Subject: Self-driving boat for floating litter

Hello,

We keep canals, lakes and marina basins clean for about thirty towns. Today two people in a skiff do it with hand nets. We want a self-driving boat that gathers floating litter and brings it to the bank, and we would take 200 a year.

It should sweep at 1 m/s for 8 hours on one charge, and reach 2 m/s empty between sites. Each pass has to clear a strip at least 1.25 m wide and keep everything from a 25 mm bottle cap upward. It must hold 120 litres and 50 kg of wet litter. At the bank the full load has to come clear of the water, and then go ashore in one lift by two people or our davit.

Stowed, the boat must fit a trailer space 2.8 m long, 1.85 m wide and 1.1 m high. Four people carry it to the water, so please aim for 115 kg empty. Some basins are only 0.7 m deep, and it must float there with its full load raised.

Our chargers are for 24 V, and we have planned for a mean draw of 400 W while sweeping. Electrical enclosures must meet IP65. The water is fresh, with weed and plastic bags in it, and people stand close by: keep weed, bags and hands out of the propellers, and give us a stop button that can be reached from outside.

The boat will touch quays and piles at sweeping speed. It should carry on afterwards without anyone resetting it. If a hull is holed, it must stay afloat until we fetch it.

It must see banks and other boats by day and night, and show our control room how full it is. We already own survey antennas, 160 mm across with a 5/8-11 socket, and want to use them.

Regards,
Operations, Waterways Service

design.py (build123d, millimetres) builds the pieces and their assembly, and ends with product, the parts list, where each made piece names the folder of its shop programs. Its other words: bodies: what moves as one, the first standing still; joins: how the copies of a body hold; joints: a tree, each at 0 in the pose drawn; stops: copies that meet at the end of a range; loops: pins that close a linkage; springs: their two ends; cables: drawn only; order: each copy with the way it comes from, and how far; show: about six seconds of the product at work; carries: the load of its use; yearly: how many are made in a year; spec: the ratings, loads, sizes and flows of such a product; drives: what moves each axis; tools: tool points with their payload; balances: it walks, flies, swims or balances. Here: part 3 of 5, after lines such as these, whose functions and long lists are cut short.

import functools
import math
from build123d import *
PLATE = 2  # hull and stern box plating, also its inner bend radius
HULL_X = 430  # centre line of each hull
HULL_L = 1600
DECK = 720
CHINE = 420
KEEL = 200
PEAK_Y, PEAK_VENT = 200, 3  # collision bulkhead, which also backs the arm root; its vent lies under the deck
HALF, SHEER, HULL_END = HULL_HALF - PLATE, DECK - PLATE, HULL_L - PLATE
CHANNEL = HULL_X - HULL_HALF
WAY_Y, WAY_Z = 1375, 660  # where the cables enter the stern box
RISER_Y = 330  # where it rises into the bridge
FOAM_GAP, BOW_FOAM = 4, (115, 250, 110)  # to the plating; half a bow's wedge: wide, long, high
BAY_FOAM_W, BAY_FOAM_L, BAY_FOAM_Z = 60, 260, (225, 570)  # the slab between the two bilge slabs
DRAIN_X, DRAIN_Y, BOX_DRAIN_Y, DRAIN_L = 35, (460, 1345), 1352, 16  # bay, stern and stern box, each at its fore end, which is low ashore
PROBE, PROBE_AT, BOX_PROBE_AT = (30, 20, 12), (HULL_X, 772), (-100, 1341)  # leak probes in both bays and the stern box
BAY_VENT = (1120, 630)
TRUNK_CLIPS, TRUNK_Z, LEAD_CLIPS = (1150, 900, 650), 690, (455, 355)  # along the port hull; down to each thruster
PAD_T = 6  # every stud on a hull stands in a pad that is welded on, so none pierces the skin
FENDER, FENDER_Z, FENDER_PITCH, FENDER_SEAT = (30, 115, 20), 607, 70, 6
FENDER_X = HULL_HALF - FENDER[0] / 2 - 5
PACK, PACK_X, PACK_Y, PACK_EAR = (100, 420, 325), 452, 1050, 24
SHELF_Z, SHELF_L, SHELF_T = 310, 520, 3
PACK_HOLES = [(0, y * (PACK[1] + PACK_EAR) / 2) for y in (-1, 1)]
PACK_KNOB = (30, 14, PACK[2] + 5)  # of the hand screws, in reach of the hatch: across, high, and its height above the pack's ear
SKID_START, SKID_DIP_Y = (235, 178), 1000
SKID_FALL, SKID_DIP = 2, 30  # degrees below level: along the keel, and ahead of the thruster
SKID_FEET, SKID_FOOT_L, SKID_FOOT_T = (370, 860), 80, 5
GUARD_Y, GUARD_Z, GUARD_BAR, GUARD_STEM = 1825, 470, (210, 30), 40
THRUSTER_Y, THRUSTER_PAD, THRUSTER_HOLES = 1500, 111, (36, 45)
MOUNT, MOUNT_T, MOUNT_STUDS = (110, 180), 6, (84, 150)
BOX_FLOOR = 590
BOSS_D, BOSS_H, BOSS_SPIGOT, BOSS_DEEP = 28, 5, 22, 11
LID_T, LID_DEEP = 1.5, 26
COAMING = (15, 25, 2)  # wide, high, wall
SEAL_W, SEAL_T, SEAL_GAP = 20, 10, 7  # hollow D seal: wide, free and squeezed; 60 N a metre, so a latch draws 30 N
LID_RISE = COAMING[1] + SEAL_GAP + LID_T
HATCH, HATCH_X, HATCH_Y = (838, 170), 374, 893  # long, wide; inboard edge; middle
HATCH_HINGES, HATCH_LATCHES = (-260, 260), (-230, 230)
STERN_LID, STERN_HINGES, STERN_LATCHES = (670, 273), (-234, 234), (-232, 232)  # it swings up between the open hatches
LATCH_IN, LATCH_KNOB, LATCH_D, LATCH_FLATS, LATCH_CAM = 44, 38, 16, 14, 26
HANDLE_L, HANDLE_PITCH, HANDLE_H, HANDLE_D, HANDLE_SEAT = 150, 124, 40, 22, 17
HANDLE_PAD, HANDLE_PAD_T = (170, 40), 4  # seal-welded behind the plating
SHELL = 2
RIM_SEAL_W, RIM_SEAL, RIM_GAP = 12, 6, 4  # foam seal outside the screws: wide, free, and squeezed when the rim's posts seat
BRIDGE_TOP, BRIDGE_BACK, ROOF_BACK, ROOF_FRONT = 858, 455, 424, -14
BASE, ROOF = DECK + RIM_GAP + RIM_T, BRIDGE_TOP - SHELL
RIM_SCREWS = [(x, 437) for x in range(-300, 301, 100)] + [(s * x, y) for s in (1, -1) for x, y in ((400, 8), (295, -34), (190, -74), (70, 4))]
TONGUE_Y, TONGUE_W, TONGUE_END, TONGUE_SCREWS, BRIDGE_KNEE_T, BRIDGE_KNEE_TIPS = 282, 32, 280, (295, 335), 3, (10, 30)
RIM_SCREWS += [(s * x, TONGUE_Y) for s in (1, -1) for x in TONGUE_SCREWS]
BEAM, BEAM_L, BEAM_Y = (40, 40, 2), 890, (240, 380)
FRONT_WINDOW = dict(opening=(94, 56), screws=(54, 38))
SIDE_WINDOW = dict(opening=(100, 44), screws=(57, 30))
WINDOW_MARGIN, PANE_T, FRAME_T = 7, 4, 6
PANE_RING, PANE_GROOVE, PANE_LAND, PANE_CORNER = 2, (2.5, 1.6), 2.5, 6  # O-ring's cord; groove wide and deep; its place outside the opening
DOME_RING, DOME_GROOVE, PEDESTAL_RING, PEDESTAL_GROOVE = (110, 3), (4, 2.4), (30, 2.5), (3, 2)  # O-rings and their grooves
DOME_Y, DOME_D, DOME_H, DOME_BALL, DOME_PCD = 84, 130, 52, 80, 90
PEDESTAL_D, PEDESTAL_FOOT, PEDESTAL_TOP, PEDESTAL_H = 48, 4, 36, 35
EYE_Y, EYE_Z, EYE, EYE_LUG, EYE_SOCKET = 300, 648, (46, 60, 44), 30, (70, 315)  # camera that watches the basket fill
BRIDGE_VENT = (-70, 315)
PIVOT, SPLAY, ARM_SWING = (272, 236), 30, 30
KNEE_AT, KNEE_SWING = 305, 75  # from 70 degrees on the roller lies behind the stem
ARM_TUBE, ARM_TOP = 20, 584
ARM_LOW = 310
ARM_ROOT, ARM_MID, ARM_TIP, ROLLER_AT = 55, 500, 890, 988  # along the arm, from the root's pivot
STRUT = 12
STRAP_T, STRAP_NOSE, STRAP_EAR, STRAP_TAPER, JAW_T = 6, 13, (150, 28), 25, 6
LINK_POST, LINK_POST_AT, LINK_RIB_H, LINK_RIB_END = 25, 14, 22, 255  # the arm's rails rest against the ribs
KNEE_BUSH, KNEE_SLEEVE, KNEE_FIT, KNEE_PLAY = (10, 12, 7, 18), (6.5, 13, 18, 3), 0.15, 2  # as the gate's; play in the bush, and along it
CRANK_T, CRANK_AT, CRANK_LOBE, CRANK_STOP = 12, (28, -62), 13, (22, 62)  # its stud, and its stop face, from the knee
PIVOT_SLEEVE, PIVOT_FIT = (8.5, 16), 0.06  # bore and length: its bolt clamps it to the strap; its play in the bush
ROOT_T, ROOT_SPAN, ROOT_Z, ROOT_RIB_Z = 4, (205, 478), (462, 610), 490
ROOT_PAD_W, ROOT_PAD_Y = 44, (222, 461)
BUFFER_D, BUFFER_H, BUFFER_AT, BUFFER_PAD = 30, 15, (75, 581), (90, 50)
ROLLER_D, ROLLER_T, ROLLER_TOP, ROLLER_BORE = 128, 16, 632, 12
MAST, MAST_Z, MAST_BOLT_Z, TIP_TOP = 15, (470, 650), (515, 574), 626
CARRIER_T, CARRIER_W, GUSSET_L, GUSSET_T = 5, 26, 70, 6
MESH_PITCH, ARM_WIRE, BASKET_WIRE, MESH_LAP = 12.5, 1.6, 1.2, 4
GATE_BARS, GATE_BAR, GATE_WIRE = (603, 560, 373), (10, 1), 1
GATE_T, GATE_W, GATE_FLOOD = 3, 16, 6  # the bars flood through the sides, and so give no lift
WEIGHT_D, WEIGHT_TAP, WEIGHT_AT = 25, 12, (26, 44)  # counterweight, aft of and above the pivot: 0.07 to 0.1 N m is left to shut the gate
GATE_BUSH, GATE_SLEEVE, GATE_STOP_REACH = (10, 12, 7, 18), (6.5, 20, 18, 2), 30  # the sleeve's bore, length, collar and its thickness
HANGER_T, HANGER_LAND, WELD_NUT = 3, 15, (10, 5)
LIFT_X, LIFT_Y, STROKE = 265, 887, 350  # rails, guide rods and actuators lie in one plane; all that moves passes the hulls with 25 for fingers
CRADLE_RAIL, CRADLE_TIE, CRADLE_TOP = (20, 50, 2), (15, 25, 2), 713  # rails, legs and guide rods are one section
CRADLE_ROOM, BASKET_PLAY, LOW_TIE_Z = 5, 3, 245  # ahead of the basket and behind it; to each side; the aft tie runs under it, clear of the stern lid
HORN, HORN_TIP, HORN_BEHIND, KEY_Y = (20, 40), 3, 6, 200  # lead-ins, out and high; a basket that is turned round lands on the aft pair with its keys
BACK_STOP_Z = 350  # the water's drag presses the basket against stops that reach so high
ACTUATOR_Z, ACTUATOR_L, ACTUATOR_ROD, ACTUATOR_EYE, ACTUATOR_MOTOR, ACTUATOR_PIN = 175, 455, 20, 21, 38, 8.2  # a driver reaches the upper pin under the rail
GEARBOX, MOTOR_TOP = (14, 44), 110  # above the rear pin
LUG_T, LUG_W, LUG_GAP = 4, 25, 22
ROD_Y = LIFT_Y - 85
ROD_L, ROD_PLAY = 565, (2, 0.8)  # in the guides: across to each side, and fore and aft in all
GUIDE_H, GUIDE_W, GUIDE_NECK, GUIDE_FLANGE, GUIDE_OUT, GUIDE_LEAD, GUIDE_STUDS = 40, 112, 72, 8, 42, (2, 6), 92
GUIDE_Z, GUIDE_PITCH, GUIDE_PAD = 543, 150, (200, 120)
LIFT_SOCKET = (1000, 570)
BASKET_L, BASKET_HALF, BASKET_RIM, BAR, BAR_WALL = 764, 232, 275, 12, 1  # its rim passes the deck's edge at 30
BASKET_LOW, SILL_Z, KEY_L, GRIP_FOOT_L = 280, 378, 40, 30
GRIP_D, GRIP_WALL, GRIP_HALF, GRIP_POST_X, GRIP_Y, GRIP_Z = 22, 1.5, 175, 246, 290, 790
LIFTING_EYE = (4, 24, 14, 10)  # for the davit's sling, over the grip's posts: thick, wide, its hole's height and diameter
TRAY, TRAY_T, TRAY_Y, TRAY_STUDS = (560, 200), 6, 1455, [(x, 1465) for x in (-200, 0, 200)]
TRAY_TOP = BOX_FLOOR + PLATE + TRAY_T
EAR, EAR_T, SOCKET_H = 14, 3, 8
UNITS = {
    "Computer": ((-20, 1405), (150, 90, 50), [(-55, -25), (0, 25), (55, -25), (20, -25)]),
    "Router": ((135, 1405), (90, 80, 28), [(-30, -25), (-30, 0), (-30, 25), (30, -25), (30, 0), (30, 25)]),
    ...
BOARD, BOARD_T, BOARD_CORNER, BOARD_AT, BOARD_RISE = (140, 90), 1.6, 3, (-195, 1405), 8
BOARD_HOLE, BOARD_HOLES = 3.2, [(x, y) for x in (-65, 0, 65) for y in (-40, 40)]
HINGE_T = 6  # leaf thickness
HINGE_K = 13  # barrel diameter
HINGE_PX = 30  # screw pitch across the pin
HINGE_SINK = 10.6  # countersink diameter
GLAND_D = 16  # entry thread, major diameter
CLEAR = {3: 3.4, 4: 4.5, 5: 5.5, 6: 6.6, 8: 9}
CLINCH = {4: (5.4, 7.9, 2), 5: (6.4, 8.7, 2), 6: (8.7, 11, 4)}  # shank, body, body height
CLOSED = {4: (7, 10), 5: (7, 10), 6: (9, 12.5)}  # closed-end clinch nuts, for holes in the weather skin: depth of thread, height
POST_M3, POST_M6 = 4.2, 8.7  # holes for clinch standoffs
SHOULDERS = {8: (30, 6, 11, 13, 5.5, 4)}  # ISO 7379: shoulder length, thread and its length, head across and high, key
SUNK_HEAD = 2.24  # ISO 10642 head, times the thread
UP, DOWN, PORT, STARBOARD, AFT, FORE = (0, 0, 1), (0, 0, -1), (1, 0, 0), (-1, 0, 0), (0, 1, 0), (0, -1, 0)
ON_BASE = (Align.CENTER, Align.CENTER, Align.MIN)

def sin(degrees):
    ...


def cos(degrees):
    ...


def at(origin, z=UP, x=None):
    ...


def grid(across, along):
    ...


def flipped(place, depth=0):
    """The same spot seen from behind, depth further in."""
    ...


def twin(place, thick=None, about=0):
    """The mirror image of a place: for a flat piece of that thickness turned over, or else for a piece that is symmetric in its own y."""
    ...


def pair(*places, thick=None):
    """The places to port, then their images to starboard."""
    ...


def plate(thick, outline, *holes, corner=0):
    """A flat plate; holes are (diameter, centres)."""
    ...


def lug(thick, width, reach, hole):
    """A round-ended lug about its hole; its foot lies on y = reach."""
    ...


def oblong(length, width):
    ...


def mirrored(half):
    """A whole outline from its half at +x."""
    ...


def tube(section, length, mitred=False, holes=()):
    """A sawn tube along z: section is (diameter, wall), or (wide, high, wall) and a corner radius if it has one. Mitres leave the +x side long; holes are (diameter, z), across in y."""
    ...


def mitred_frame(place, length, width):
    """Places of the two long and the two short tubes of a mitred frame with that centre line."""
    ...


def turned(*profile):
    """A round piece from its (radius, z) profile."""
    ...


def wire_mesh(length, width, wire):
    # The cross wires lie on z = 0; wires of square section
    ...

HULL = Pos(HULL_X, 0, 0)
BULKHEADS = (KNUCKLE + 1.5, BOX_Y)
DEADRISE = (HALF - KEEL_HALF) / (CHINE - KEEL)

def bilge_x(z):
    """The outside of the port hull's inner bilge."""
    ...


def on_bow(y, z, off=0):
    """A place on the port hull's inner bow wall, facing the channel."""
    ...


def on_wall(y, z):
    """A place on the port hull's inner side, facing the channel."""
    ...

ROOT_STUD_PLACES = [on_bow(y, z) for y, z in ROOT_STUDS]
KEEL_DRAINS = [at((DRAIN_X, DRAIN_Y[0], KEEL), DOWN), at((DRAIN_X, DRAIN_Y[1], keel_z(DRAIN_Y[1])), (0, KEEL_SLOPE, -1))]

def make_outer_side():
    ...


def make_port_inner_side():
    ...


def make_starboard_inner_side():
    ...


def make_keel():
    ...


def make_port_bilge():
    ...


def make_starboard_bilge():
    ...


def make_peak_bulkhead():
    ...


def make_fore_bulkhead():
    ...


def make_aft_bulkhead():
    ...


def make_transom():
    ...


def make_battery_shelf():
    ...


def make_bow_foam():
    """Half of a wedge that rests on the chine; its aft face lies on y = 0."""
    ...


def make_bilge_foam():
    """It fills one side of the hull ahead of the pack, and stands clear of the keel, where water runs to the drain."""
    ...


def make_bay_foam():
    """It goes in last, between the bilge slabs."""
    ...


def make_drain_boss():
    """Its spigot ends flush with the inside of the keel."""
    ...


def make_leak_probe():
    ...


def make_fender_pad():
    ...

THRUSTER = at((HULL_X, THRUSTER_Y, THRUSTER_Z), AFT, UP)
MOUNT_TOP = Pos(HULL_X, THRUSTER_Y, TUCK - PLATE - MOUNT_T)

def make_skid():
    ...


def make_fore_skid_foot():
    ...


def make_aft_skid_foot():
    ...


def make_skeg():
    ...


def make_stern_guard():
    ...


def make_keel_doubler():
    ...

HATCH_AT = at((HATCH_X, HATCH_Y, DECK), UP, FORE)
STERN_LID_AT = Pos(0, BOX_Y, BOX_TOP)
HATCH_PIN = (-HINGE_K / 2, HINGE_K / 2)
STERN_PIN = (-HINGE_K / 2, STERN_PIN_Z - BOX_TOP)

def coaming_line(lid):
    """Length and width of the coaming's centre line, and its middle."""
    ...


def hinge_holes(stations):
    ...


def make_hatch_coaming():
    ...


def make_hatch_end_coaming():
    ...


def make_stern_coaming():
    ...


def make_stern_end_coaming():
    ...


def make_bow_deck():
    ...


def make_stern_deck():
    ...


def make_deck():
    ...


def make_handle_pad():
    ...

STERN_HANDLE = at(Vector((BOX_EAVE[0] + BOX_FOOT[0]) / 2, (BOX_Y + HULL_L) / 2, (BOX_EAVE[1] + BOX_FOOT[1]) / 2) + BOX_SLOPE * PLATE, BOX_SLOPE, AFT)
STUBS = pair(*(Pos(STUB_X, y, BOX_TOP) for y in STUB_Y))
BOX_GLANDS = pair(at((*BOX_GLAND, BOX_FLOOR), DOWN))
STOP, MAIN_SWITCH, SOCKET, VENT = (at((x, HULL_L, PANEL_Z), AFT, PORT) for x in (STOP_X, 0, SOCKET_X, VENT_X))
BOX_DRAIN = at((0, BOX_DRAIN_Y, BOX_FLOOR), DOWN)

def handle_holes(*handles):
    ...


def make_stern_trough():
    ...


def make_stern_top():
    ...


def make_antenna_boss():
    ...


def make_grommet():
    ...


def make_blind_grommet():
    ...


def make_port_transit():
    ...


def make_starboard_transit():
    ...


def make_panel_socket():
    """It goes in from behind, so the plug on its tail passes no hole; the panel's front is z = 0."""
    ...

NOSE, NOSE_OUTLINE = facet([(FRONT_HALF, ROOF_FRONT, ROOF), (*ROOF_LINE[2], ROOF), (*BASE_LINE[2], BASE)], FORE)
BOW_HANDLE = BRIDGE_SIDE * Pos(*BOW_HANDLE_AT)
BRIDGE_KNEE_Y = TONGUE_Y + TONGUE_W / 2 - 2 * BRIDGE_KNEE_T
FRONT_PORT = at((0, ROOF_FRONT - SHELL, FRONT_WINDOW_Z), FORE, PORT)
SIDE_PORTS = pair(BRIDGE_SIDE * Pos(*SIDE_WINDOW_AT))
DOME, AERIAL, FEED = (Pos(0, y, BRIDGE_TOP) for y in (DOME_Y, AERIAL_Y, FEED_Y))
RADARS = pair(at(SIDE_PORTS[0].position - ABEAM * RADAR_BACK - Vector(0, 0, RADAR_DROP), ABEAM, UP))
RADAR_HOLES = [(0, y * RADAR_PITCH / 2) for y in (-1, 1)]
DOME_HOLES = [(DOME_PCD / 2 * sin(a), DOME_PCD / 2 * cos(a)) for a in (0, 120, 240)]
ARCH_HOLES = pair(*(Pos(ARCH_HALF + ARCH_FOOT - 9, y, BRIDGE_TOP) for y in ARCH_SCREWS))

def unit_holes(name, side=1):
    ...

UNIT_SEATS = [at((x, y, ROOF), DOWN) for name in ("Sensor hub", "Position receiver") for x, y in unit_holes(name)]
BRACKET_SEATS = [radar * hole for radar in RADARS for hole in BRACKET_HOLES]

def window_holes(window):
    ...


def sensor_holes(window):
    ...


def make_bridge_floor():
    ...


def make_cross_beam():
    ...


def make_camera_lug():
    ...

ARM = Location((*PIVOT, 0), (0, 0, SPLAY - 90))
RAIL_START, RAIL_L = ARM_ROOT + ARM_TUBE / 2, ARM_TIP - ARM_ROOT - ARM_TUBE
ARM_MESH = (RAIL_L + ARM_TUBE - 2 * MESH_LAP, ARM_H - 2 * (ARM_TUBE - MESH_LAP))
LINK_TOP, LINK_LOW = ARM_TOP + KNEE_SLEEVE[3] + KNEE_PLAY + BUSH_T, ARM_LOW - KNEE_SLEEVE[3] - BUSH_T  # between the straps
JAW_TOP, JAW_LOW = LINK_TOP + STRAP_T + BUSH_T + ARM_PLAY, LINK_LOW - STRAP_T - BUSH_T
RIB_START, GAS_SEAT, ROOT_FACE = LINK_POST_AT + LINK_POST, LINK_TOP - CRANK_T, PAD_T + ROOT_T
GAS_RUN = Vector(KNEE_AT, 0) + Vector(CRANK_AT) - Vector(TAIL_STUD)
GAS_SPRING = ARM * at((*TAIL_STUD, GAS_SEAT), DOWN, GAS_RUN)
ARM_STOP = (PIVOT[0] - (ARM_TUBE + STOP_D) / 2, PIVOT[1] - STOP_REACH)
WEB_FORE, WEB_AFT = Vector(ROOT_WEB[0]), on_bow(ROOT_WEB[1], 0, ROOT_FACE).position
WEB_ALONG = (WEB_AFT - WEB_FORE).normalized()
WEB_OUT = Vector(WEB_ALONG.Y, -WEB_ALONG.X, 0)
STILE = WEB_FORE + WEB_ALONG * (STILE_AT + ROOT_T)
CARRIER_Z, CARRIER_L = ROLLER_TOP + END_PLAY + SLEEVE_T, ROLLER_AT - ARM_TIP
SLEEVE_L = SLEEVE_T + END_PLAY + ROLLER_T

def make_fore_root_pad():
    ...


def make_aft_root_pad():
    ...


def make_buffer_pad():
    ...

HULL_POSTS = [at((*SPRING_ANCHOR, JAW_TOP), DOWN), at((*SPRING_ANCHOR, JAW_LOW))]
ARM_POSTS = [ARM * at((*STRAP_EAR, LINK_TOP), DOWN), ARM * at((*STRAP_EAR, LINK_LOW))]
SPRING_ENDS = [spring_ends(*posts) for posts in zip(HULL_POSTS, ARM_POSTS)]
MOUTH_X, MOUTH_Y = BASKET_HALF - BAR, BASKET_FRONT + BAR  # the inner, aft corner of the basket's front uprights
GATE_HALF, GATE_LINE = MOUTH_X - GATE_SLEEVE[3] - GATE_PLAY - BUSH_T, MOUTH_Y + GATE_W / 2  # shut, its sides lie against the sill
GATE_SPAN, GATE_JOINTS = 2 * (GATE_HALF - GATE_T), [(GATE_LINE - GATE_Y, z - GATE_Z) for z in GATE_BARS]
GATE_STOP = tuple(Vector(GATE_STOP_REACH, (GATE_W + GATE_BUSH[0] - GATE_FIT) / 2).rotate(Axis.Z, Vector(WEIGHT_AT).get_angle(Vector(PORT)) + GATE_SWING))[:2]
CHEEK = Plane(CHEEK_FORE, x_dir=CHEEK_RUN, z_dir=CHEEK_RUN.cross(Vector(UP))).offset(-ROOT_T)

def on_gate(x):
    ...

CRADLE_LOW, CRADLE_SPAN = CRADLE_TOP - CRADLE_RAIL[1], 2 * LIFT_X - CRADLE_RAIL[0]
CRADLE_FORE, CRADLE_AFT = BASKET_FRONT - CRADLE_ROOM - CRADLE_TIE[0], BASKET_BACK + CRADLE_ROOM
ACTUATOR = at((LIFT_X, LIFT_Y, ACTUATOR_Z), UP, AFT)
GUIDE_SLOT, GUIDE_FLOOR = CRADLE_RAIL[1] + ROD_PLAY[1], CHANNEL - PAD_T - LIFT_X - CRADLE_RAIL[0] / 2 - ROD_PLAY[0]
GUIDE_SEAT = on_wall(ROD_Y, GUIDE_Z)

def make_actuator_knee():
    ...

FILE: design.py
def make_side_horn():
    """It reaches in from the rail to the basket's side, and ends up in the slot of the basket's rim."""
    inner, outer = (x - CRADLE_SPAN / 2 for x in (BASKET_HALF + 2 * BASKET_WIRE + BASKET_PLAY, BASKET_RIM - BAR - BASKET_PLAY))
    high = HORN[1]
    return plate(LUG_T, [(inner, 0), (inner, -BAR), (0, -high), (0, 0), (outer, 0), (outer, high), (outer - HORN_TIP, high)])


def make_cradle_horn():
    """It slopes forward from the fore tie."""
    out, high = HORN
    return plate(LUG_T, [(0, 0), (CRADLE_TIE[0], 0), (out, high), (out - HORN_TIP, high)])


def make_basket_stop():
    (out, high), top = HORN, BACK_STOP_Z - LOW_TIE_Z
    return plate(LUG_T, [(0, 0), (out, 0), (out + HORN_TIP, top + high), (out, top + high), (0, top)])


def make_guide_block():
    """An open fork: it holds its rod fore and aft, and lets it float across. The slot flares at both ends."""
    half, end, (wider, lead) = GUIDE_SLOT / 2, GUIDE_H / 2, GUIDE_LEAD
    with BuildPart() as block:
        Box(GUIDE_H, GUIDE_W, GUIDE_FLANGE, align=ON_BASE)
        Box(GUIDE_H, GUIDE_NECK, GUIDE_OUT, align=ON_BASE)
        with BuildSketch(Plane.XY.offset(GUIDE_FLOOR)):
            Polygon(*mirrored([(end - lead, -half), (end, -half - wider), (end, half + wider), (end - lead, half)]), align=None)
        extrude(amount=GUIDE_OUT, dir=UP, mode=Mode.SUBTRACT)
        with Locations(*((0, y * GUIDE_STUDS / 2, GUIDE_FLANGE) for y in (-1, 1))):
            Hole(CLEAR[6] / 2)
    return block.part


def make_guide_pad():
    return plate(PAD_T, oblong(*GUIDE_PAD), (6, grid(GUIDE_PITCH, GUIDE_STUDS)), corner=10)


def make_actuator_housing():
    """The rear pin runs along x; the motor stands beside the tube."""
    top, nut = ACTUATOR_L - 20, GEARBOX[1] + 2
    with BuildPart() as housing:
        with BuildSketch(Plane.XY.offset(GEARBOX[0])):
            with Locations((ACTUATOR_MOTOR / 2, 0)):
                SlotCenterToCenter(ACTUATOR_MOTOR, 40)
        extrude(amount=GEARBOX[1] - GEARBOX[0])
        Box(ACTUATOR_EYE, ACTUATOR_ROD, GEARBOX[0], align=ON_BASE)
        Cylinder(ACTUATOR_ROD / 2, ACTUATOR_EYE, rotation=(0, 90, 0))
        Cylinder(ACTUATOR_PIN / 2, ACTUATOR_EYE, rotation=(0, 90, 0), mode=Mode.SUBTRACT)
        add(turned((0, GEARBOX[1]), (16.5, GEARBOX[1]), (16.5, top - 14), (18, top - 14), (18, top), (10.1, top), (10.1, nut + STROKE + 20),
            (14.1, nut + STROKE + 20), (14.1, nut), (0, nut)))
        with Locations((ACTUATOR_MOTOR, 0, GEARBOX[1])):
            Cylinder(18, MOTOR_TOP - GEARBOX[1] - 10, align=ON_BASE)
            Cylinder(6, MOTOR_TOP - GEARBOX[1], align=ON_BASE)
    return housing.part


def make_actuator_rod():
    nut, r, eye = GEARBOX[1] + 2, ACTUATOR_ROD / 2, ACTUATOR_EYE / 2
    below, above = ACTUATOR_L - r - 2, ACTUATOR_L + r + 2
    with BuildPart() as rod:
        add(turned((0, nut), (14, nut), (14, nut + 20), (r, nut + 20), (r, below), (eye, below), (eye, above - 2), (eye - 2, above), (0, above)))
        with Locations(at((0, 0, ACTUATOR_L), PORT)):
            Cylinder(ACTUATOR_PIN / 2, 2 * ACTUATOR_EYE, mode=Mode.SUBTRACT)
    return rod.part


# ---------------------------------------------------------------- Basket

BAR_SECTION = (BAR, BAR, BAR_WALL, 1.5 * BAR_WALL)
BASKET_X, BASKET_Y = BASKET_HALF - BAR / 2, (BASKET_L - BAR) / 2
BASKET_H = CRADLE_TOP - BASKET_LOW
RIM_SLOT, KEY_Z = BASKET_RIM - BAR - BASKET_HALF, CRADLE_TOP + BAR / 2 + 1
BAR_LENGTHS = dict(rim=2 * BASKET_RIM, long=BASKET_L - 2 * BAR, end=2 * BASKET_HALF, cross=2 * (BASKET_HALF - BAR), upright=BASKET_H - BAR,
    post=GRIP_Z - BAR / 2 - KEY_Z - HANGER_T, stub=GRIP_POST_X + BAR / 2 - GRIP_HALF - GRIP_D / 2)


def make_basket_rim_bar():
    return tube(BAR_SECTION, BAR_LENGTHS["rim"])


def make_basket_long_bar():
    return tube(BAR_SECTION, BAR_LENGTHS["long"])


def make_basket_end_bar():
    return tube(BAR_SECTION, BAR_LENGTHS["end"])


def make_basket_cross_bar():
    return tube(BAR_SECTION, BAR_LENGTHS["cross"])


def make_basket_upright():
    return tube(BAR_SECTION, BAR_LENGTHS["upright"])


def make_basket_key():
    return plate(HANGER_T, oblong(RIM_SLOT, KEY_L))


def make_grip_foot():
    """It bridges the rim's slot, above the side mesh."""
    return plate(HANGER_T, oblong(RIM_SLOT, GRIP_FOOT_L))


def make_grip_post():
    return tube(BAR_SECTION, BAR_LENGTHS["post"])


def make_grip_stub():
    return tube(BAR_SECTION, BAR_LENGTHS["stub"])


def make_long_grip():
    return tube((GRIP_D, GRIP_WALL), 2 * GRIP_Y, mitred=True)


def make_cross_grip():
    return tube((GRIP_D, GRIP_WALL), 2 * GRIP_HALF, mitred=True)


def make_lifting_eye():
    return lug(*LIFTING_EYE)


BASKET_MESH = {
    "Basket side mesh": (BAR_LENGTHS["long"] - 2, BASKET_H),
    "Basket back mesh": (2 * BASKET_X, BASKET_H),
    "Basket floor mesh": (2 * BASKET_Y, 2 * BASKET_X),
    "Basket sill mesh": (2 * BASKET_X, SILL_Z - BASKET_LOW - BAR / 2),
    "Basket mouth mesh": (2 * BASKET_X, CRADLE_TOP - GATE_BARS[0]),
}


def make_basket_side_mesh():
    return wire_mesh(*BASKET_MESH["Basket side mesh"], BASKET_WIRE)


def make_basket_back_mesh():
    return wire_mesh(*BASKET_MESH["Basket back mesh"], BASKET_WIRE)


def make_basket_floor_mesh():
    return wire_mesh(*BASKET_MESH["Basket floor mesh"], BASKET_WIRE)


def make_basket_sill_mesh():
    return wire_mesh(*BASKET_MESH["Basket sill mesh"], BASKET_WIRE)


def make_basket_mouth_mesh():
    """It closes the mouth between the gate's top bar and the rim."""
    return wire_mesh(*BASKET_MESH["Basket mouth mesh"], BASKET_WIRE)


# ---------------------------------------------------------------- Electrics

TRAY_UNITS = ["Computer", "Router", "Converter", "Thruster drive", "Contactor", "Battery junction", "Fuse block"]
TRAY_HOLES = [hole for name in TRAY_UNITS for hole in unit_holes(name)] + unit_holes("Thruster drive", -1)
BOARD_POSTS = [(BOARD_AT[0] + x, BOARD_AT[1] + y) for x, y in BOARD_HOLES]
PACK_POLES = [(x, PACK[1] / 2 - 110) for x in (-25, 25)]


def on_tray(points):
    return [(x, y - TRAY_Y) for x, y in points]


def make_tray():
    return plate(TRAY_T, oblong(*TRAY), (4, on_tray(TRAY_HOLES)), (CLEAR[6], on_tray(TRAY_STUDS)), (POST_M3, on_tray(BOARD_POSTS)), corner=8)


def make_control_board():
    return plate(BOARD_T, oblong(*BOARD), (BOARD_HOLE, BOARD_HOLES), corner=BOARD_CORNER)


def cased(name, fins=False):
    _, (length, width, height), sockets = UNITS[name]
    with BuildPart() as unit:
        add(plate(EAR_T, oblong(length + 2 * EAR, min(width, 24)), (CLEAR[4], [(k * (length + EAR) / 2, 0) for k in (-1, 1)]), corner=4))
        with BuildSketch():
            RectangleRounded(length, width, 4)
        extrude(amount=height)
        if fins:
            with Locations((0, 0, EAR_T + 3)):
                with GridLocations(8, width, length // 8 - 1, 2):
                    Box(4, 6, height, align=ON_BASE, mode=Mode.SUBTRACT)
        with Locations(*((x, y, height) for x, y in sockets)):
            Cylinder(6, SOCKET_H, align=ON_BASE)
    return unit.part


def make_computer():
    return cased("Computer", fins=True)


def make_router():
    return cased("Router")


def make_converter():
    return cased("Converter", fins=True)


def make_thruster_drive():
    return cased("Thruster drive", fins=True)


def make_contactor():
    return cased("Contactor")


def make_battery_junction():
    return cased("Battery junction")


def make_fuse_block():
    return cased("Fuse block")


def make_sensor_hub():
    return cased("Sensor hub")


def make_position_receiver():
    return cased("Position receiver")


def make_battery_pack():
    with BuildPart() as pack:
        add(plate(EAR_T, oblong(PACK[0], PACK[1] + 2 * PACK_EAR), (CLEAR[6], PACK_HOLES), corner=6))
        with BuildSketch():
            RectangleRounded(*PACK[:2], 6)
        extrude(amount=PACK[2])
        with Locations(*((x, y, PACK[2]) for x, y in PACK_POLES)):
            Cylinder(10, SOCKET_H, align=ON_BASE)
        with Locations((0, 0, PACK[2])):
            Box(22, 150, 36, align=ON_BASE)
            Box(22, 126, 26, align=ON_BASE, mode=Mode.SUBTRACT)
    return pack.part


def make_pack_screw():
    """Its collar clamps the pack's ear; its knob stands above the pack, and is turned by hand."""
    across, high, rise = PACK_KNOB
    return turned((0, -12), (2.5, -12), (3, -11.5), (3, 0), (6, 0), (6, 4), (3, 4), (3, rise), (across / 2, rise), (across / 2, rise + high),
        (0, rise + high))


# ---------------------------------------------------------------- Standard parts


def screw(d, length, head, key):
    """A socket screw with that head profile above z = 0 or, if sunk, below it."""
    top = max(z for _, z in head)
    with BuildPart() as part:
        add(turned((0, -length), (d / 2 - 0.5, -length), (d / 2, 0.5 - length), *head, (0, top)))
        with BuildSketch(Plane.XY.offset(top)):
            RegularPolygon(key / 2, 6, major_radius=False)
        extrude(amount=-0.4 * d, mode=Mode.SUBTRACT)
    return part.part


def cap_screw(d, length):
    r = {3: 5.5, 4: 7, 5: 8.5, 6: 10, 8: 13}[d] / 2
    return screw(d, length, [(d / 2, 0), (r, 0), (r, 0.9 * d), (r - 0.1 * d, d)], {3: 2.5, 4: 3, 5: 4, 6: 5, 8: 6}[d])


def button_screw(d, length):
    r, high, key = {4: (3.8, 2.2, 2.5), 6: (5.25, 3.3, 4), 8: (7, 4.4, 5)}[d]
    return screw(d, length, [(d / 2, 0), (r, 0), (r, 0.2 * high), (0.8 * r, 0.65 * high), (0.5 * r, high)], key)


def sunk_screw(d, length):
    return screw(d, length, [(d / 2, (1 - SUNK_HEAD) * d / 2), (SUNK_HEAD * d / 2, 0)], {5: 3, 6: 4}[d])


def shoulder_screw(d):
    """ISO 7379; the shoulder's end bears on z = 0."""
    length, size, threaded, head, high, key = SHOULDERS[d]
    r = d / 2 - 0.03
    return screw(size, threaded, [(size / 2, 0), (r, 0), (r, length), (head / 2, length), (head / 2, length + high)], key)


def hexagon_nut(d, flats, high, collar=0):
    with BuildPart() as nut:
        with BuildSketch():
            RegularPolygon(flats / 2, 6, major_radius=False)
        extrude(amount=high)
        if collar:
            Cylinder(0.46 * flats, collar, align=ON_BASE)
        Hole(d / 2)
    return nut.part


def lock_nut(d):
    return hexagon_nut(d, *{4: (7, 3.2, 5), 5: (8, 4.7, 6.2), 6: (10, 5.2, 7), 8: (13, 6.8, 9.2)}[d])


def plain_nut():
    """ISO 4032 M6: the short ball stud passes right through it, and both are set with threadlocker."""
    return hexagon_nut(6, 10, 5.2)


def flange_nut():
    """DIN 6926 M6."""
    with BuildPart() as nut:
        add(hexagon_nut(6, 10, 6, 7.3))
        add(washer(6, 14.2, 1.1))
    return nut.part


def weld_nut():
    """DIN 928 M6."""
    return plate(WELD_NUT[1], oblong(WELD_NUT[0], WELD_NUT[0]), (6, [(0, 0)]), corner=1)

def clinch_nut(d):
    shank, body, high = CLINCH[d]
    return turned((d / 2, -0.9), (shank / 2, -0.9), (shank / 2, 0), (body / 2, 0), (body / 2, high), (d / 2, high))


def closed_nut(d):
    (shank, body, _), (deep, high) = CLINCH[d], CLOSED[d]
    return turned((d / 2, -0.9), (shank / 2, -0.9), (shank / 2, 0), (body / 2, 0), (body / 2, 2), (d / 2 + 1, 3), (d / 2 + 1, high), (0, high),
        (0, deep), (d / 2, deep))


def o_ring(bore, cord):
    with BuildPart() as ring:
        Torus((bore + cord) / 2, cord / 2)
    return ring.part


def stud(d, length):
    return turned((0, 0), (d / 2, 0), (d / 2, length - 0.5), (d / 2 - 0.5, length), (0, length))


def washer(bore, outside, thick):
    return turned((bore / 2, 0), (outside / 2, 0), (outside / 2, thick), (bore / 2, thick))


# ---------------------------------------------------------------- Where each copy stands: port before starboard


def behind(places, depth):
    return [flipped(place, depth) for place in places]


def raised(places, height):
    return [place * Pos(0, 0, height) for place in places]


def spots(place, points, z=0):
    return [place * Pos(x, y, z) for x, y in points]


def in_basket(x, y, z, along=UP):
    return at((x, LIFT_Y + y, z), along, PORT if along != PORT else AFT)


HULLS = [HULL, HULL.inverse()]
THRUSTERS, ACTUATORS = pair(THRUSTER), pair(ACTUATOR)
HATCHES = [HATCH_AT, at((-HATCH_X, HATCH_Y, DECK), UP, AFT)]
LIDS = [(place, HATCH, HATCH_HINGES, HATCH_LATCHES, HATCH_PIN) for place in HATCHES] + [(STERN_LID_AT, STERN_LID, STERN_HINGES, STERN_LATCHES, STERN_PIN)]
COAMINGS = [mitred_frame(place * Pos(0, coaming_line(size)[2], COAMING[1] / 2), *coaming_line(size)[:2]) for place, size, *_ in LIDS]
# Each leaf about its pin, which runs along x; it reaches toward +y
MOVING_LEAVES = [place * at((x, *pin), FORE, PORT) for place, _, hinges, _, pin in LIDS for x in hinges]
FIXED_LEAVES = [place * at((x, *pin), UP if size == HATCH else FORE, STARBOARD) for place, size, hinges, _, pin in LIDS for x in hinges]
LID_HOLES, SILL_HOLES = ([leaf * Pos(x, HINGE_PX / 2, -HINGE_K / 2) for leaf in leaves for x in hinge_holes([0])] for leaves in (MOVING_LEAVES, FIXED_LEAVES))
HINGE_HEAD = HINGE_T + (SUNK_HEAD * 5 - HINGE_SINK) / 2
LATCHES = [place * Pos(x, size[1] - LATCH_IN, LID_RISE) for place, size, _, latches, _ in LIDS for x in latches]
FENDERS = pair(at((HULL_X + FENDER_X, HULL_L, FENDER_Z), AFT, PORT))
FENDER_HOLES = [fender * Pos(0, y * FENDER_PITCH / 2) for fender in FENDERS for y in (-1, 1)]
DOUBLER_HOLES = pair(*behind(spots(MOUNT_TOP, grid(*MOUNT_STUDS)), -MOUNT_T))
TRAY_STUD_PLACES = spots(Pos(0, 0, BOX_FLOOR), TRAY_STUDS)
PACKS = [Pos(s * PACK_X, PACK_Y, SHELF_Z + SHELF_T) for s in (1, -1)]
PACK_SEATS = [seat for pack in PACKS for seat in spots(pack, PACK_HOLES)]
M12_SOCKETS = [*pair(on_wall(*LIFT_SOCKET)), at((*EYE_SOCKET, SHEER), DOWN, AFT)]
VENTS = [VENT, *pair(on_wall(*BAY_VENT)), at((*BRIDGE_VENT, SHEER), DOWN)]
TRANSITS = pair(on_wall(WAY_Y, WAY_Z))
WINDOWS = [(FRONT_PORT, FRONT_WINDOW), *((place, SIDE_WINDOW) for place in SIDE_PORTS)]
INSIDE_WINDOWS = behind([place for place, _ in WINDOWS], SHELL)
SENSOR_DEPTH = PANE_T + FRAME_T
HANDLES = pair(BOW_HANDLE) + pair(STERN_HANDLE)
HANDLE_PADS = behind(HANDLES[:2], SHELL) + behind(HANDLES[2:], PLATE)
DRAINS = [*(hull * drain * Pos(0, 0, PLATE) for hull in HULLS for drain in KEEL_DRAINS), BOX_DRAIN]
TRUNK_CLIP_PLACES = [at((CHANNEL + PLATE, y, TRUNK_Z), PORT, AFT) for y in TRUNK_CLIPS]
LEAD_CLIP_PLACES = [on_wall(THRUSTER_Y, LEAD_CLIPS[0]),
    at((bilge_x(LEAD_CLIPS[1]), THRUSTER_Y, LEAD_CLIPS[1]), (-1, 0, -DEADRISE), (-DEADRISE, 0, 1))]
ARM_PINS = pair(at((*PIVOT, LINK_TOP + STRAP_T)), at((*PIVOT, LINK_LOW - STRAP_T), DOWN))
KNEE_PINS = pair(ARM * Pos(KNEE_AT, 0, ARM_TOP), ARM * at((KNEE_AT, 0, ARM_LOW), DOWN))
GAS_STUDS = pair(GAS_SPRING, GAS_SPRING * Pos(GAS_RUN.length, 0))
ARM_STOPS = pair(at((*ARM_STOP, JAW_TOP), DOWN, AFT), at((*ARM_STOP, JAW_LOW), UP, AFT))
GATE_PINS = pair(flipped(on_gate(MOUTH_X)))
GATE_STOPS = pair(flipped(on_gate(MOUTH_X) * Pos(*GATE_STOP)))
MAST_BOLTS = pair(*(ARM * at((ARM_TIP, -ARM_TUBE / 2, z), FORE) for z in MAST_BOLT_Z))
BUFFERS = pair(on_bow(*BUFFER_AT))
AXLES = pair(ARM * Pos(ROLLER_AT, 0, CARRIER_Z + CARRIER_T))
FORK = (LIFT_Y - LUG_GAP / 2, LIFT_Y + LUG_GAP / 2 + LUG_T)
ACTUATOR_PINS = pair(*(at((LIFT_X, FORK[0] - LUG_T, z), AFT) for z in (ACTUATOR_Z, ACTUATOR_Z + ACTUATOR_L)))
GUIDE_STUD_PLACES = pair(*spots(GUIDE_SEAT, grid(GUIDE_PITCH, GUIDE_STUDS)))
SIDE_HORNS = [at((CRADLE_SPAN / 2, y, CRADLE_TOP), FORE, PORT) for y in (MOUTH_Y + HORN_BEHIND + LUG_T, LIFT_Y + KEY_Y)]
RIM_Z, LOW_Z = CRADLE_TOP + BAR / 2, BASKET_LOW + BAR / 2
GRIPS = mitred_frame(at((0, LIFT_Y, GRIP_Z), UP, AFT), 2 * GRIP_Y, 2 * GRIP_HALF)
BULKHEAD_NAMES, DECK_NAMES = ("Peak bulkhead", "Fore bulkhead", "Aft bulkhead"), ("Bow deck", "Deck", "Stern deck")
BOARD_PLACE = Pos(*BOARD_AT, TRAY_TOP + BOARD_RISE)

PLACES = {
    "Keel": HULLS,
    "Port bilge": HULLS,
    "Starboard bilge": HULLS,
    "Outer side": [HULL, Location((-HULL_X, 0, CHINE + SHEER), (0, 180, 0))],
    "Port inner side": HULLS[:1],
    "Starboard inner side": HULLS[1:],
    **{name: pair(at((HULL_X, y + PLATE, 0), FORE, PORT), thick=PLATE) for name, y in zip(BULKHEAD_NAMES, (PEAK_Y, BULKHEADS[0]))},
    "Aft bulkhead": HULLS,
    "Transom": pair(at((HULL_X, HULL_L, 0), FORE, PORT), thick=PLATE),
    "Battery shelf": pair(Pos(HULL_X, PACK_Y, SHELF_Z), thick=SHELF_T),
    **dict.fromkeys(DECK_NAMES, pair(Pos(HULL_X, 0, SHEER), thick=PLATE)),
    "Hatch coaming": COAMINGS[0][0] + COAMINGS[1][0],
    "Hatch end coaming": COAMINGS[0][1] + COAMINGS[1][1],
    "Skid": HULLS,
    "Fore skid foot": pair(at((HULL_X - SKID_FOOT_T / 2, SKID_FEET[0], KEEL - PLATE), PORT, AFT), thick=SKID_FOOT_T),
    "Aft skid foot": pair(at((HULL_X - SKID_FOOT_T / 2, SKID_FEET[1], KEEL - PLATE), PORT, AFT), thick=SKID_FOOT_T),
    "Skeg": pair(at((HULL_X - SKID_FOOT_T / 2, 0, 0), PORT, AFT), thick=SKID_FOOT_T),
    "Drain boss": DRAINS,
    "Buffer pad": BUFFERS,
    **{name: pair(on_bow(y, 0), thick=PAD_T) for name, y in zip(("Fore root pad", "Aft root pad"), ROOT_PAD_Y)},
    "Fender pad": FENDERS,
    "Stern guard": pair(Pos(HULL_X, HULL_L, GUARD_Z), thick=MOUNT_T),
    "Keel doubler": pair(MOUNT_TOP, thick=MOUNT_T),
    "Actuator knee": pair(*(at((LIFT_X, y, ACTUATOR_Z), FORE, PORT) for y in FORK), thick=LUG_T),
    "Stern trough": [Pos()],
    "Stern top": [Pos()],
    "Stern coaming": COAMINGS[2][0],
    "Stern end coaming": COAMINGS[2][1],
    "Antenna boss": STUBS,
    "Bridge floor": [Pos(0, 0, SHEER)],
    "Cross beam": [at((-BEAM_L / 2, y, DECK + BEAM[1] / 2), PORT, AFT) for y in BEAM_Y],
    "Guide pad": pair(GUIDE_SEAT),
    "Handle pad": HANDLE_PADS,
    "Camera lug": pair(at((EYE[0] / 2, EYE_Y, EYE_Z), PORT, AFT), thick=ROOT_T),
    "Guide stud": GUIDE_STUD_PLACES,
    "Root stud": pair(*ROOT_STUD_PLACES),
    "Buffer stud": BUFFERS,
    "Fender stud": FENDER_HOLES,
    "Thruster stud": DOUBLER_HOLES,
    "Tray stud": TRAY_STUD_PLACES,
    "Shelf nut": behind(PACK_SEATS, SHELF_T),
    "Sill nut": behind(SILL_HOLES, PLATE),
    "Handle nut": raised(handle_holes(*HANDLE_PADS), HANDLE_PAD_T),
    "Bow foam": [place for hull in HULLS for half in [hull * Pos(0, BULKHEADS[0], CHINE)] for place in (half, twin(half, BOW_FOAM[2], half.position.X))],
    "Bilge foam": [place for hull in HULLS for half in [hull * at((0, BULKHEADS[0] + PLATE + BAY_FOAM_L, 0), FORE, PORT)]
        for place in (half, twin(half, BAY_FOAM_L, half.position.X))],
    "Bay foam": [hull * Pos(0, BULKHEADS[0] + PLATE, BAY_FOAM_Z[0]) for hull in HULLS],
    "Leak probe": [*pair(Pos(*PROBE_AT, KEEL)), Pos(*BOX_PROBE_AT, BOX_FLOOR + PLATE)],
    "Grommet": [Pos(HULL_X, RISER_Y, DECK)],
    "Blind grommet": [Pos(-HULL_X, RISER_Y, DECK)],
    "Port transit": TRANSITS[:1],
    "Starboard transit": TRANSITS[1:],
    **dict.fromkeys(("Panel socket", "Panel nut", "Panel plug"), M12_SOCKETS),
    **dict.fromkeys(("Gland", "Gland seal", "Gland cap", "Gland nut"), BOX_GLANDS),
    "Vent": VENTS,
    "Vent nut": behind(VENTS, PLATE),
    "Drain plug": raised(DRAINS, DRAIN_L - PLATE),
    "Cable clip": pair(*LEAD_CLIP_PLACES) + TRUNK_CLIP_PLACES,
    "Skid plug": pair(at((HULL_X, *SKID_START), (0, -cos(SKID_FALL), sin(SKID_FALL)))),
    "Fender": raised(FENDERS, PAD_T),
    "Fender nut": raised(FENDER_HOLES, PAD_T + FENDER_SEAT),
    "Handle": HANDLES,
    "Handle screw": raised(handle_holes(*HANDLES), HANDLE_SEAT),
    "Stub antenna": raised(STUBS, BOSS_H),
    "Thruster plate": pair(MOUNT_TOP * Pos(0, 0, -MOUNT_T)),
    "Thruster screw": pair(*spots(MOUNT_TOP, grid(*THRUSTER_HOLES))),
    "Thruster nut": raised(DOUBLER_HOLES, 2 * MOUNT_T),
    "Thruster nozzle": THRUSTERS,
    "Thruster base": THRUSTERS,
    "Intake guard": THRUSTERS,
    "Outlet guard": THRUSTERS,
    "Thruster stator": THRUSTERS,
    "Thruster bearing": [thruster * Pos(0, 0, z) for thruster in THRUSTERS for z in (-30, 15)],
    "Thruster rotor": THRUSTERS,
    "Propeller": THRUSTERS,
    "Tray": [Pos(0, TRAY_Y, BOX_FLOOR + PLATE)],
    "Tray nut": raised(TRAY_STUD_PLACES, PLATE + TRAY_T),
    **{name: [Pos(*UNITS[name][0], TRAY_TOP)] for name in TRAY_UNITS},
    "Thruster drive": [Pos(*UNITS["Thruster drive"][0], TRAY_TOP), Pos(-UNITS["Thruster drive"][0][0], UNITS["Thruster drive"][0][1], TRAY_TOP)],
    "Unit screw": spots(Pos(), TRAY_HOLES, TRAY_TOP + EAR_T),
    "Board post": spots(Pos(), BOARD_POSTS, TRAY_TOP - TRAY_T),
    "Control board": [BOARD_PLACE],
    "Board screw": spots(BOARD_PLACE, BOARD_HOLES, BOARD_T),
    **dict.fromkeys(("Stop button", "Stop head", "Stop nut", "Stop contacts"), [STOP]),
    **dict.fromkeys(("Isolator", "Isolator nut", "Isolator knob"), [MAIN_SWITCH]),
    "Isolator seal": behind([MAIN_SWITCH], PLATE + PEDESTAL_GROOVE[1] / 2),
    "Charging socket": [SOCKET],
    "Socket nut": behind([SOCKET], PLATE),
    "Battery pack": PACKS,
    "Pack screw": raised(PACK_SEATS, EAR_T),
    "Hatch": HATCHES,
    "Stern lid": [STERN_LID_AT],
    "Hatch seal": raised(HATCHES, LID_RISE - LID_T - SEAL_T),
    "Stern lid seal": raised([STERN_LID_AT], LID_RISE - LID_T - SEAL_T),
    "Lid nut": behind(LID_HOLES, LID_T),
    **dict.fromkeys(("Fixed leaf", "Hinge pin"), [leaf * at((0, 0, -HINGE_K / 2), UP, FORE) for leaf in FIXED_LEAVES]),
    "Moving leaf": [leaf * at((0, 0, -HINGE_K / 2), UP, AFT) for leaf in MOVING_LEAVES],
    "Lid screw": raised(LID_HOLES, HINGE_HEAD),
    "Sill screw": raised(SILL_HOLES, HINGE_HEAD),
    "Latch body": LATCHES,
    "Latch nut": behind(LATCHES, LID_T),
    "Latch knob": LATCHES,
    "Latch cam": LATCHES,
    **{name: [at((*UNITS[name][0], ROOF), DOWN, PORT)] for name in ("Sensor hub", "Position receiver")},
    "Roof stud": raised(UNIT_SEATS + BRACKET_SEATS, -SHELL),
    "Roof nut": raised(UNIT_SEATS, EAR_T) + raised(BRACKET_SEATS, PLATE),
    "Fill camera": [Pos(0, EYE_Y, EYE_Z)],
    "Camera screw": pair(at((EYE[0] / 2 + ROOT_T, EYE_Y, EYE_Z), PORT)),
    "Bridge rim": [Pos(0, 0, DECK + RIM_GAP)],
    "Bridge shell": [Pos()],
    "Bridge front": [Pos()],
    "Bridge nose": pair(Location(NOSE), thick=SHELL),
    "Bridge knee": pair(at((0, BRIDGE_KNEE_Y + BRIDGE_KNEE_T, 0), FORE, PORT), thick=BRIDGE_KNEE_T),
    "Bridge seal": [Pos(0, 0, DECK)],
    "Rim post": behind(spots(Pos(), RIM_SCREWS, BASE), 0),
    "Rim screw": behind(spots(Pos(), RIM_SCREWS, DECK), PLATE),
    "Front window seal": raised(INSIDE_WINDOWS[:1], PANE_GROOVE[1] / 2),
    "Side window seal": raised(INSIDE_WINDOWS[1:], PANE_GROOVE[1] / 2),
    "Front pane": INSIDE_WINDOWS[:1],
    "Side pane": INSIDE_WINDOWS[1:],
    "Front window frame": raised(INSIDE_WINDOWS[:1], PANE_T),
    "Side window frame": raised(INSIDE_WINDOWS[1:], PANE_T),
    "Window screw": [spot for place, window in WINDOWS for spot in spots(place, window_holes(window))],
    "Front sensor": raised(INSIDE_WINDOWS[:1], SENSOR_DEPTH),
    "Front lens": raised(INSIDE_WINDOWS[:1], SENSOR_DEPTH),
    "Side radar": RADARS,
    "Radar bracket": RADARS,
    "Radar screw": behind([spot for radar in RADARS for spot in spots(radar, RADAR_HOLES)], PLATE),
    "Sensor screw": spots(INSIDE_WINDOWS[0], sensor_holes(FRONT_WINDOW), SENSOR_DEPTH + EAR_T),
    "Dome seal": raised([DOME], DOME_GROOVE[1] / 2),
    "Dome base": [DOME],
    "Dome glass": raised([DOME], DOME_H),
    "Dome screw": behind(spots(DOME, DOME_HOLES), SHELL),
    "Pedestal seal": raised([AERIAL], PEDESTAL_GROOVE[1] / 2),
    "Pedestal": [AERIAL],
    "Pedestal nut": behind([AERIAL], SHELL),
    "Survey antenna": raised([AERIAL], PEDESTAL_H),
    "Antenna feed": [FEED],
    "Feed nut": behind([FEED], SHELL),
    "Sensor arch": [Pos(0, 0, BRIDGE_TOP)],
    "Arch nut": behind(ARCH_HOLES, SHELL),
    "Arch screw": raised(ARCH_HOLES, PLATE),
    "Root base": pair(on_bow(ROOT_SPAN[0], 0, PAD_T), thick=ROOT_T),
    "Root web": pair(at(WEB_FORE - WEB_OUT * JAW_T, WEB_OUT, WEB_ALONG), thick=JAW_T),
    "Root stile": pair(at(STILE, -WEB_ALONG, WEB_OUT), thick=ROOT_T),
    "Root jaw": pair(Pos(*PIVOT, JAW_TOP), Pos(*PIVOT, JAW_LOW - JAW_T), thick=JAW_T),
    "Root rib": pair(Pos(*PIVOT, ROOT_RIB_Z), thick=ROOT_T),
    "Channel cheek": pair(Location(CHEEK), thick=ROOT_T),
    "Root nut": raised(pair(*ROOT_STUD_PLACES), ROOT_FACE),
    "Pivot sleeve": ARM_PINS,
    "Arm pin": raised(ARM_PINS, PIVOT_SLEEVE[1]),
    "Arm pin nut": behind(ARM_PINS, STRAP_T),
    "Arm stop screw": ARM_STOPS,
    "Arm stop nut": behind(ARM_STOPS, JAW_T),
    "Spring post": pair(*HULL_POSTS, *ARM_POSTS),
    "Spring post nut": pair(*behind(HULL_POSTS, JAW_T), *behind(ARM_POSTS, STRAP_T)),
    "Arm spring": pair(*(at(a, b - a) for a, b in SPRING_ENDS)),
    "Arm rail": pair(*(ARM * at((RAIL_START, 0, z), PORT, AFT) for z in (ARM_TOP - ARM_TUBE / 2, ARM_LOW + ARM_TUBE / 2))),
    "Root post": pair(ARM * Pos(ARM_ROOT, 0, ARM_LOW)),
    "Tip post": pair(ARM * Pos(ARM_TIP, 0, ARM_LOW)),
    "Arm strut": pair(ARM * Pos(ARM_MID, (STRUT - ARM_TUBE) / 2, ARM_LOW + ARM_TUBE)),
    "Tail lug": pair(ARM * Pos(0, 0, GAS_SEAT), thick=ARM_TOP - GAS_SEAT),
    "Hinge strap": pair(ARM * Pos(0, 0, LINK_LOW - STRAP_T), thick=STRAP_T),
    "Crank strap": pair(ARM * Pos(0, 0, LINK_TOP), thick=STRAP_T),
    "Link post": pair(ARM * Pos(LINK_POST_AT + LINK_POST / 2, (LINK_POST - ARM_TUBE) / 2, LINK_LOW)),
    "Link rib": pair(*(ARM * at((0, ARM_TUBE / 2 + ROOT_T, z), FORE, PORT) for z in (LINK_TOP - LINK_RIB_H, LINK_LOW)), thick=ROOT_T),
    "Knee crank": pair(ARM * Pos(KNEE_AT, 0, GAS_SEAT), thick=CRANK_T),
    "Knee bush": pair(ARM * at((KNEE_AT, 0, LINK_TOP), DOWN), ARM * Pos(KNEE_AT, 0, LINK_LOW)),
    "Knee sleeve": KNEE_PINS,
    "Knee pin": raised(KNEE_PINS, KNEE_SLEEVE[1]),
    "Knee pin nut": behind(KNEE_PINS, ARM_TUBE),
    "Gas spring stud": GAS_STUDS,
    "Gas spring tube": GAS_STUDS[::2],
    "Gas spring rod": GAS_STUDS[1::2],
    "Gas spring nut": behind(GAS_STUDS[::2], ARM_TOP - GAS_SEAT),
    "Arm mesh": pair(ARM * at((RAIL_START + RAIL_L + MESH_LAP - ARM_MESH[0] / 2, -ARM_TUBE / 2, (ARM_TOP + ARM_LOW) / 2), FORE, PORT)),
    "Arm bush": pair(at((*PIVOT, JAW_TOP), DOWN), at((*PIVOT, JAW_LOW))),
    "Arm buffer": raised(BUFFERS, PAD_T),
    "Roller mast": pair(ARM * Pos(ARM_TIP, 0, MAST_Z[0])),
    "Roller carrier": pair(ARM * Pos(ROLLER_AT, 0, CARRIER_Z)),
    "Carrier gusset": pair(ARM * at((ARM_TIP + MAST / 2, GUSSET_T / 2, CARRIER_Z + CARRIER_T), FORE, PORT), thick=GUSSET_T),
    "Mast plug": pair(ARM * Pos(ARM_TIP, 0, MAST_Z[1])),
    "Mast bolt": MAST_BOLTS,
    "Mast nut": behind(MAST_BOLTS, ARM_TUBE),
    "Axle bolt": AXLES,
    "Axle sleeve": behind(AXLES, CARRIER_T),
    "Roller": pair(ARM * Pos(ROLLER_AT, 0, ROLLER_TOP - ROLLER_T)),
    "Axle washer": behind(AXLES, CARRIER_T + SLEEVE_L),
    "Axle nut": behind(AXLES, CARRIER_T + SLEEVE_L + 2),
    "Gate side": pair(on_gate(GATE_HALF - GATE_T), thick=GATE_T),
    "Gate bar": spots(on_gate(-GATE_SPAN / 2), GATE_JOINTS),
    "Gate mesh": [at((0, GATE_LINE + GATE_BAR[0] / 2, (GATE_BARS[0] + GATE_BARS[2]) / 2), AFT, PORT)],
    "Gate weight": [on_gate(-GATE_SPAN / 2) * Pos(*WEIGHT_AT)],
    "Weight screw": pair(on_gate(GATE_HALF) * Pos(*WEIGHT_AT)),
    "Gate bush": pair(on_gate(GATE_HALF)),
    "Gate hanger": pair(on_gate(MOUTH_X), thick=HANGER_T),
    "Gate sleeve": GATE_PINS + GATE_STOPS,
    "Gate pin": raised(GATE_PINS, GATE_SLEEVE[1]),
    "Gate pin nut": behind(GATE_PINS, HANGER_T),
    "Gate stop": raised(GATE_STOPS, GATE_SLEEVE[1]),
    "Gate stop nut": behind(GATE_STOPS, HANGER_T),
    "Guide block": pair(*spots(GUIDE_SEAT, [(z * GUIDE_PITCH / 2, 0) for z in (-1, 1)], PAD_T)),
    "Guide nut": raised(GUIDE_STUD_PLACES, PAD_T + GUIDE_FLANGE),
    "Actuator housing": ACTUATORS,
    "Actuator rod": ACTUATORS,
    "Actuator pin": ACTUATOR_PINS,
    "Actuator pin washer": behind(ACTUATOR_PINS, 0),
    "Actuator pin nut": behind(ACTUATOR_PINS, 1.6),
    "Cradle rail": pair(at((LIFT_X, CRADLE_FORE, CRADLE_LOW + CRADLE_RAIL[1] / 2), AFT, PORT)),
    "Cradle tie": [at((-CRADLE_SPAN / 2, y + CRADLE_TIE[0] / 2, z + CRADLE_TIE[1] / 2), PORT, AFT)
        for y, z in ((CRADLE_FORE, CRADLE_TOP - CRADLE_TIE[1]), (CRADLE_AFT - CRADLE_TIE[0], LOW_TIE_Z))],
    "Cradle lug": pair(*(at((LIFT_X, y, ACTUATOR_Z + ACTUATOR_L), FORE, PORT) for y in FORK), thick=LUG_T),
    "Guide rod": pair(Pos(LIFT_X, ROD_Y, CRADLE_LOW - ROD_L)),
    "Cradle leg": pair(Pos(LIFT_X, CRADLE_AFT - CRADLE_RAIL[1] / 2, LOW_TIE_Z)),
    "Side horn": pair(*SIDE_HORNS, thick=LUG_T),
    "Cradle horn": pair(at((BASKET_X + LUG_T / 2, CRADLE_FORE + CRADLE_TIE[0], CRADLE_TOP), STARBOARD, FORE), thick=LUG_T),
    "Basket stop": pair(at((BASKET_X - LUG_T / 2, CRADLE_AFT, LOW_TIE_Z), PORT, AFT), thick=LUG_T),
    "Basket end bar": [in_basket(-BASKET_HALF, y * BASKET_Y, LOW_Z, PORT) for y in (-1, 1)],
    "Basket long bar": [in_basket(s * x, BAR / 2 - BASKET_Y, z, AFT)
        for x, z in ((BASKET_X, LOW_Z), (BASKET_X / 3, LOW_Z), (BASKET_X, RIM_Z), (BASKET_RIM - BAR / 2, RIM_Z)) for s in (1, -1)],
    "Basket upright": [in_basket(s * BASKET_X, y * BASKET_Y, BASKET_LOW + BAR) for y in (-1, 1, 0) for s in (1, -1)],
    "Basket cross bar": [in_basket(BAR - BASKET_HALF, -BASKET_Y, z, PORT) for z in (SILL_Z - BAR / 2, GATE_BARS[0] + BAR / 2)],
    "Basket rim bar": [in_basket(-BASKET_RIM, y * BASKET_Y, RIM_Z, PORT) for y in (-1, 1)],
    "Basket key": pair(in_basket(BASKET_HALF + RIM_SLOT / 2, -KEY_Y, KEY_Z)),
    "Grip foot": pair(*(in_basket(BASKET_HALF + RIM_SLOT / 2, y * GRIP_Y, KEY_Z) for y in (-1, 1))),
    "Grip post": pair(*(in_basket(GRIP_POST_X, y * GRIP_Y, KEY_Z + HANGER_T) for y in (-1, 1))),
    "Grip stub": pair(*(in_basket(GRIP_HALF + GRIP_D / 2, y * GRIP_Y, GRIP_Z, PORT) for y in (-1, 1))),
    "Long grip": GRIPS[0],
    "Cross grip": GRIPS[1],
    "Lifting eye": pair(*(in_basket(GRIP_POST_X + (BAR - LIFTING_EYE[1]) / 2, y * GRIP_Y - LIFTING_EYE[0] / 2, GRIP_Z + BAR / 2 + LIFTING_EYE[2], AFT)
        for y in (-1, 1)), thick=LIFTING_EYE[0]),
    "Basket side mesh": pair(in_basket(BASKET_HALF, 0, LOW_Z + BASKET_H / 2, PORT)),
    "Basket back mesh": [in_basket(0, BASKET_L / 2, LOW_Z + BASKET_H / 2, AFT)],
    "Basket floor mesh": [at((0, LIFT_Y, BASKET_LOW), DOWN, AFT)],
    "Basket sill mesh": [in_basket(0, -BASKET_L / 2, (BASKET_LOW + SILL_Z) / 2, FORE)],
    "Basket mouth mesh": [in_basket(0, -BASKET_L / 2, (GATE_BARS[0] + BAR / 2 + RIM_Z) / 2, FORE)],
}


def placed(name, piece):
    return [place * piece for place in PLACES[name]]


if __name__ == "__main__":
    assembly = Compound(children=[
        *placed("Keel", make_keel()),  # Keel
        *placed("Port bilge", make_port_bilge()),  # Port bilge
        *placed("Starboard bilge", make_starboard_bilge()),  # Starboard bilge
        *placed("Outer side", make_outer_side()),  # Outer side
        *placed("Port inner side", make_port_inner_side()),  # Port inner side
        *placed("Starboard inner side", make_starboard_inner_side()),  # Starboard inner side
        *placed("Peak bulkhead", make_peak_bulkhead()),  # Peak bulkhead
        *placed("Fore bulkhead", make_fore_bulkhead()),  # Fore bulkhead
        *placed("Aft bulkhead", make_aft_bulkhead()),  # Aft bulkhead
        *placed("Transom", make_transom()),  # Transom
        *placed("Battery shelf", make_battery_shelf()),  # Battery shelf
        *placed("Bow deck", make_bow_deck()),  # Bow deck
        *placed("Deck", make_deck()),  # Deck
        *placed("Stern deck", make_stern_deck()),  # Stern deck
        *placed("Hatch coaming", make_hatch_coaming()),  # Hatch coaming
        *placed("Hatch end coaming", make_hatch_end_coaming()),  # Hatch end coaming
        *placed("Skid", make_skid()),  # Skid
        *placed("Fore skid foot", make_fore_skid_foot()),  # Fore skid foot
        *placed("Aft skid foot", make_aft_skid_foot()),  # Aft skid foot
        *placed("Skeg", make_skeg()),  # Skeg
        *placed("Drain boss", make_drain_boss()),  # Drain boss

        *placed("Buffer pad", make_buffer_pad()),  # Buffer pad
        *placed("Fore root pad", make_fore_root_pad()),  # Fore root pad
        *placed("Aft root pad", make_aft_root_pad()),  # Aft root pad
        *placed("Fender pad", make_fender_pad()),  # Fender pad
        *placed("Stern guard", make_stern_guard()),  # Stern guard
        *placed("Keel doubler", make_keel_doubler()),  # Keel doubler
        *placed("Actuator knee", make_actuator_knee()),  # Actuator knee
        *placed("Stern trough", make_stern_trough()),  # Stern trough
        *placed("Stern top", make_stern_top()),  # Stern top
        *placed("Stern coaming", make_stern_coaming()),  # Stern coaming
        *placed("Stern end coaming", make_stern_end_coaming()),  # Stern end coaming
        *placed("Antenna boss", make_antenna_boss()),  # Antenna boss
        *placed("Bridge floor", make_bridge_floor()),  # Bridge floor
        *placed("Cross beam", make_cross_beam()),  # Cross beam
        *placed("Guide pad", make_guide_pad()),  # Guide pad
        *placed("Handle pad", make_handle_pad()),  # Handle pad
        *placed("Camera lug", make_camera_lug()),  # Camera lug
        *placed("Guide stud", stud(6, 25)),  # Guide stud
        *placed("Root stud", stud(6, 20)),  # Root stud
        *placed("Buffer stud", stud(6, 12)),  # Buffer stud
        *placed("Fender stud", stud(6, 20)),  # Fender stud
        *placed("Thruster stud", stud(6, 20)),  # Thruster stud
        *placed("Tray stud", stud(6, 16)),  # Tray stud
        *placed("Shelf nut", clinch_nut(6)),  # Shelf nut
        *placed("Sill nut", closed_nut(5)),  # Sill nut
        *placed("Handle nut", closed_nut(6)),  # Handle nut
        *placed("Bow foam", make_bow_foam()),  # Bow foam
        *placed("Bay foam", make_bay_foam()),  # Bay foam
        *placed("Bilge foam", make_bilge_foam()),  # Bilge foam
        *placed("Leak probe", make_leak_probe()),  # Leak probe
        *placed("Grommet", make_grommet()),  # Grommet
        *placed("Blind grommet", make_blind_grommet()),  # Blind grommet
        *placed("Port transit", make_port_transit()),  # Port transit
        *placed("Starboard transit", make_starboard_transit()),  # Starboard transit
        *placed("Panel socket", make_panel_socket()),  # Panel socket
        *placed("Panel nut", hexagon_nut(GLAND_D, 19, 3)),  # Panel nut
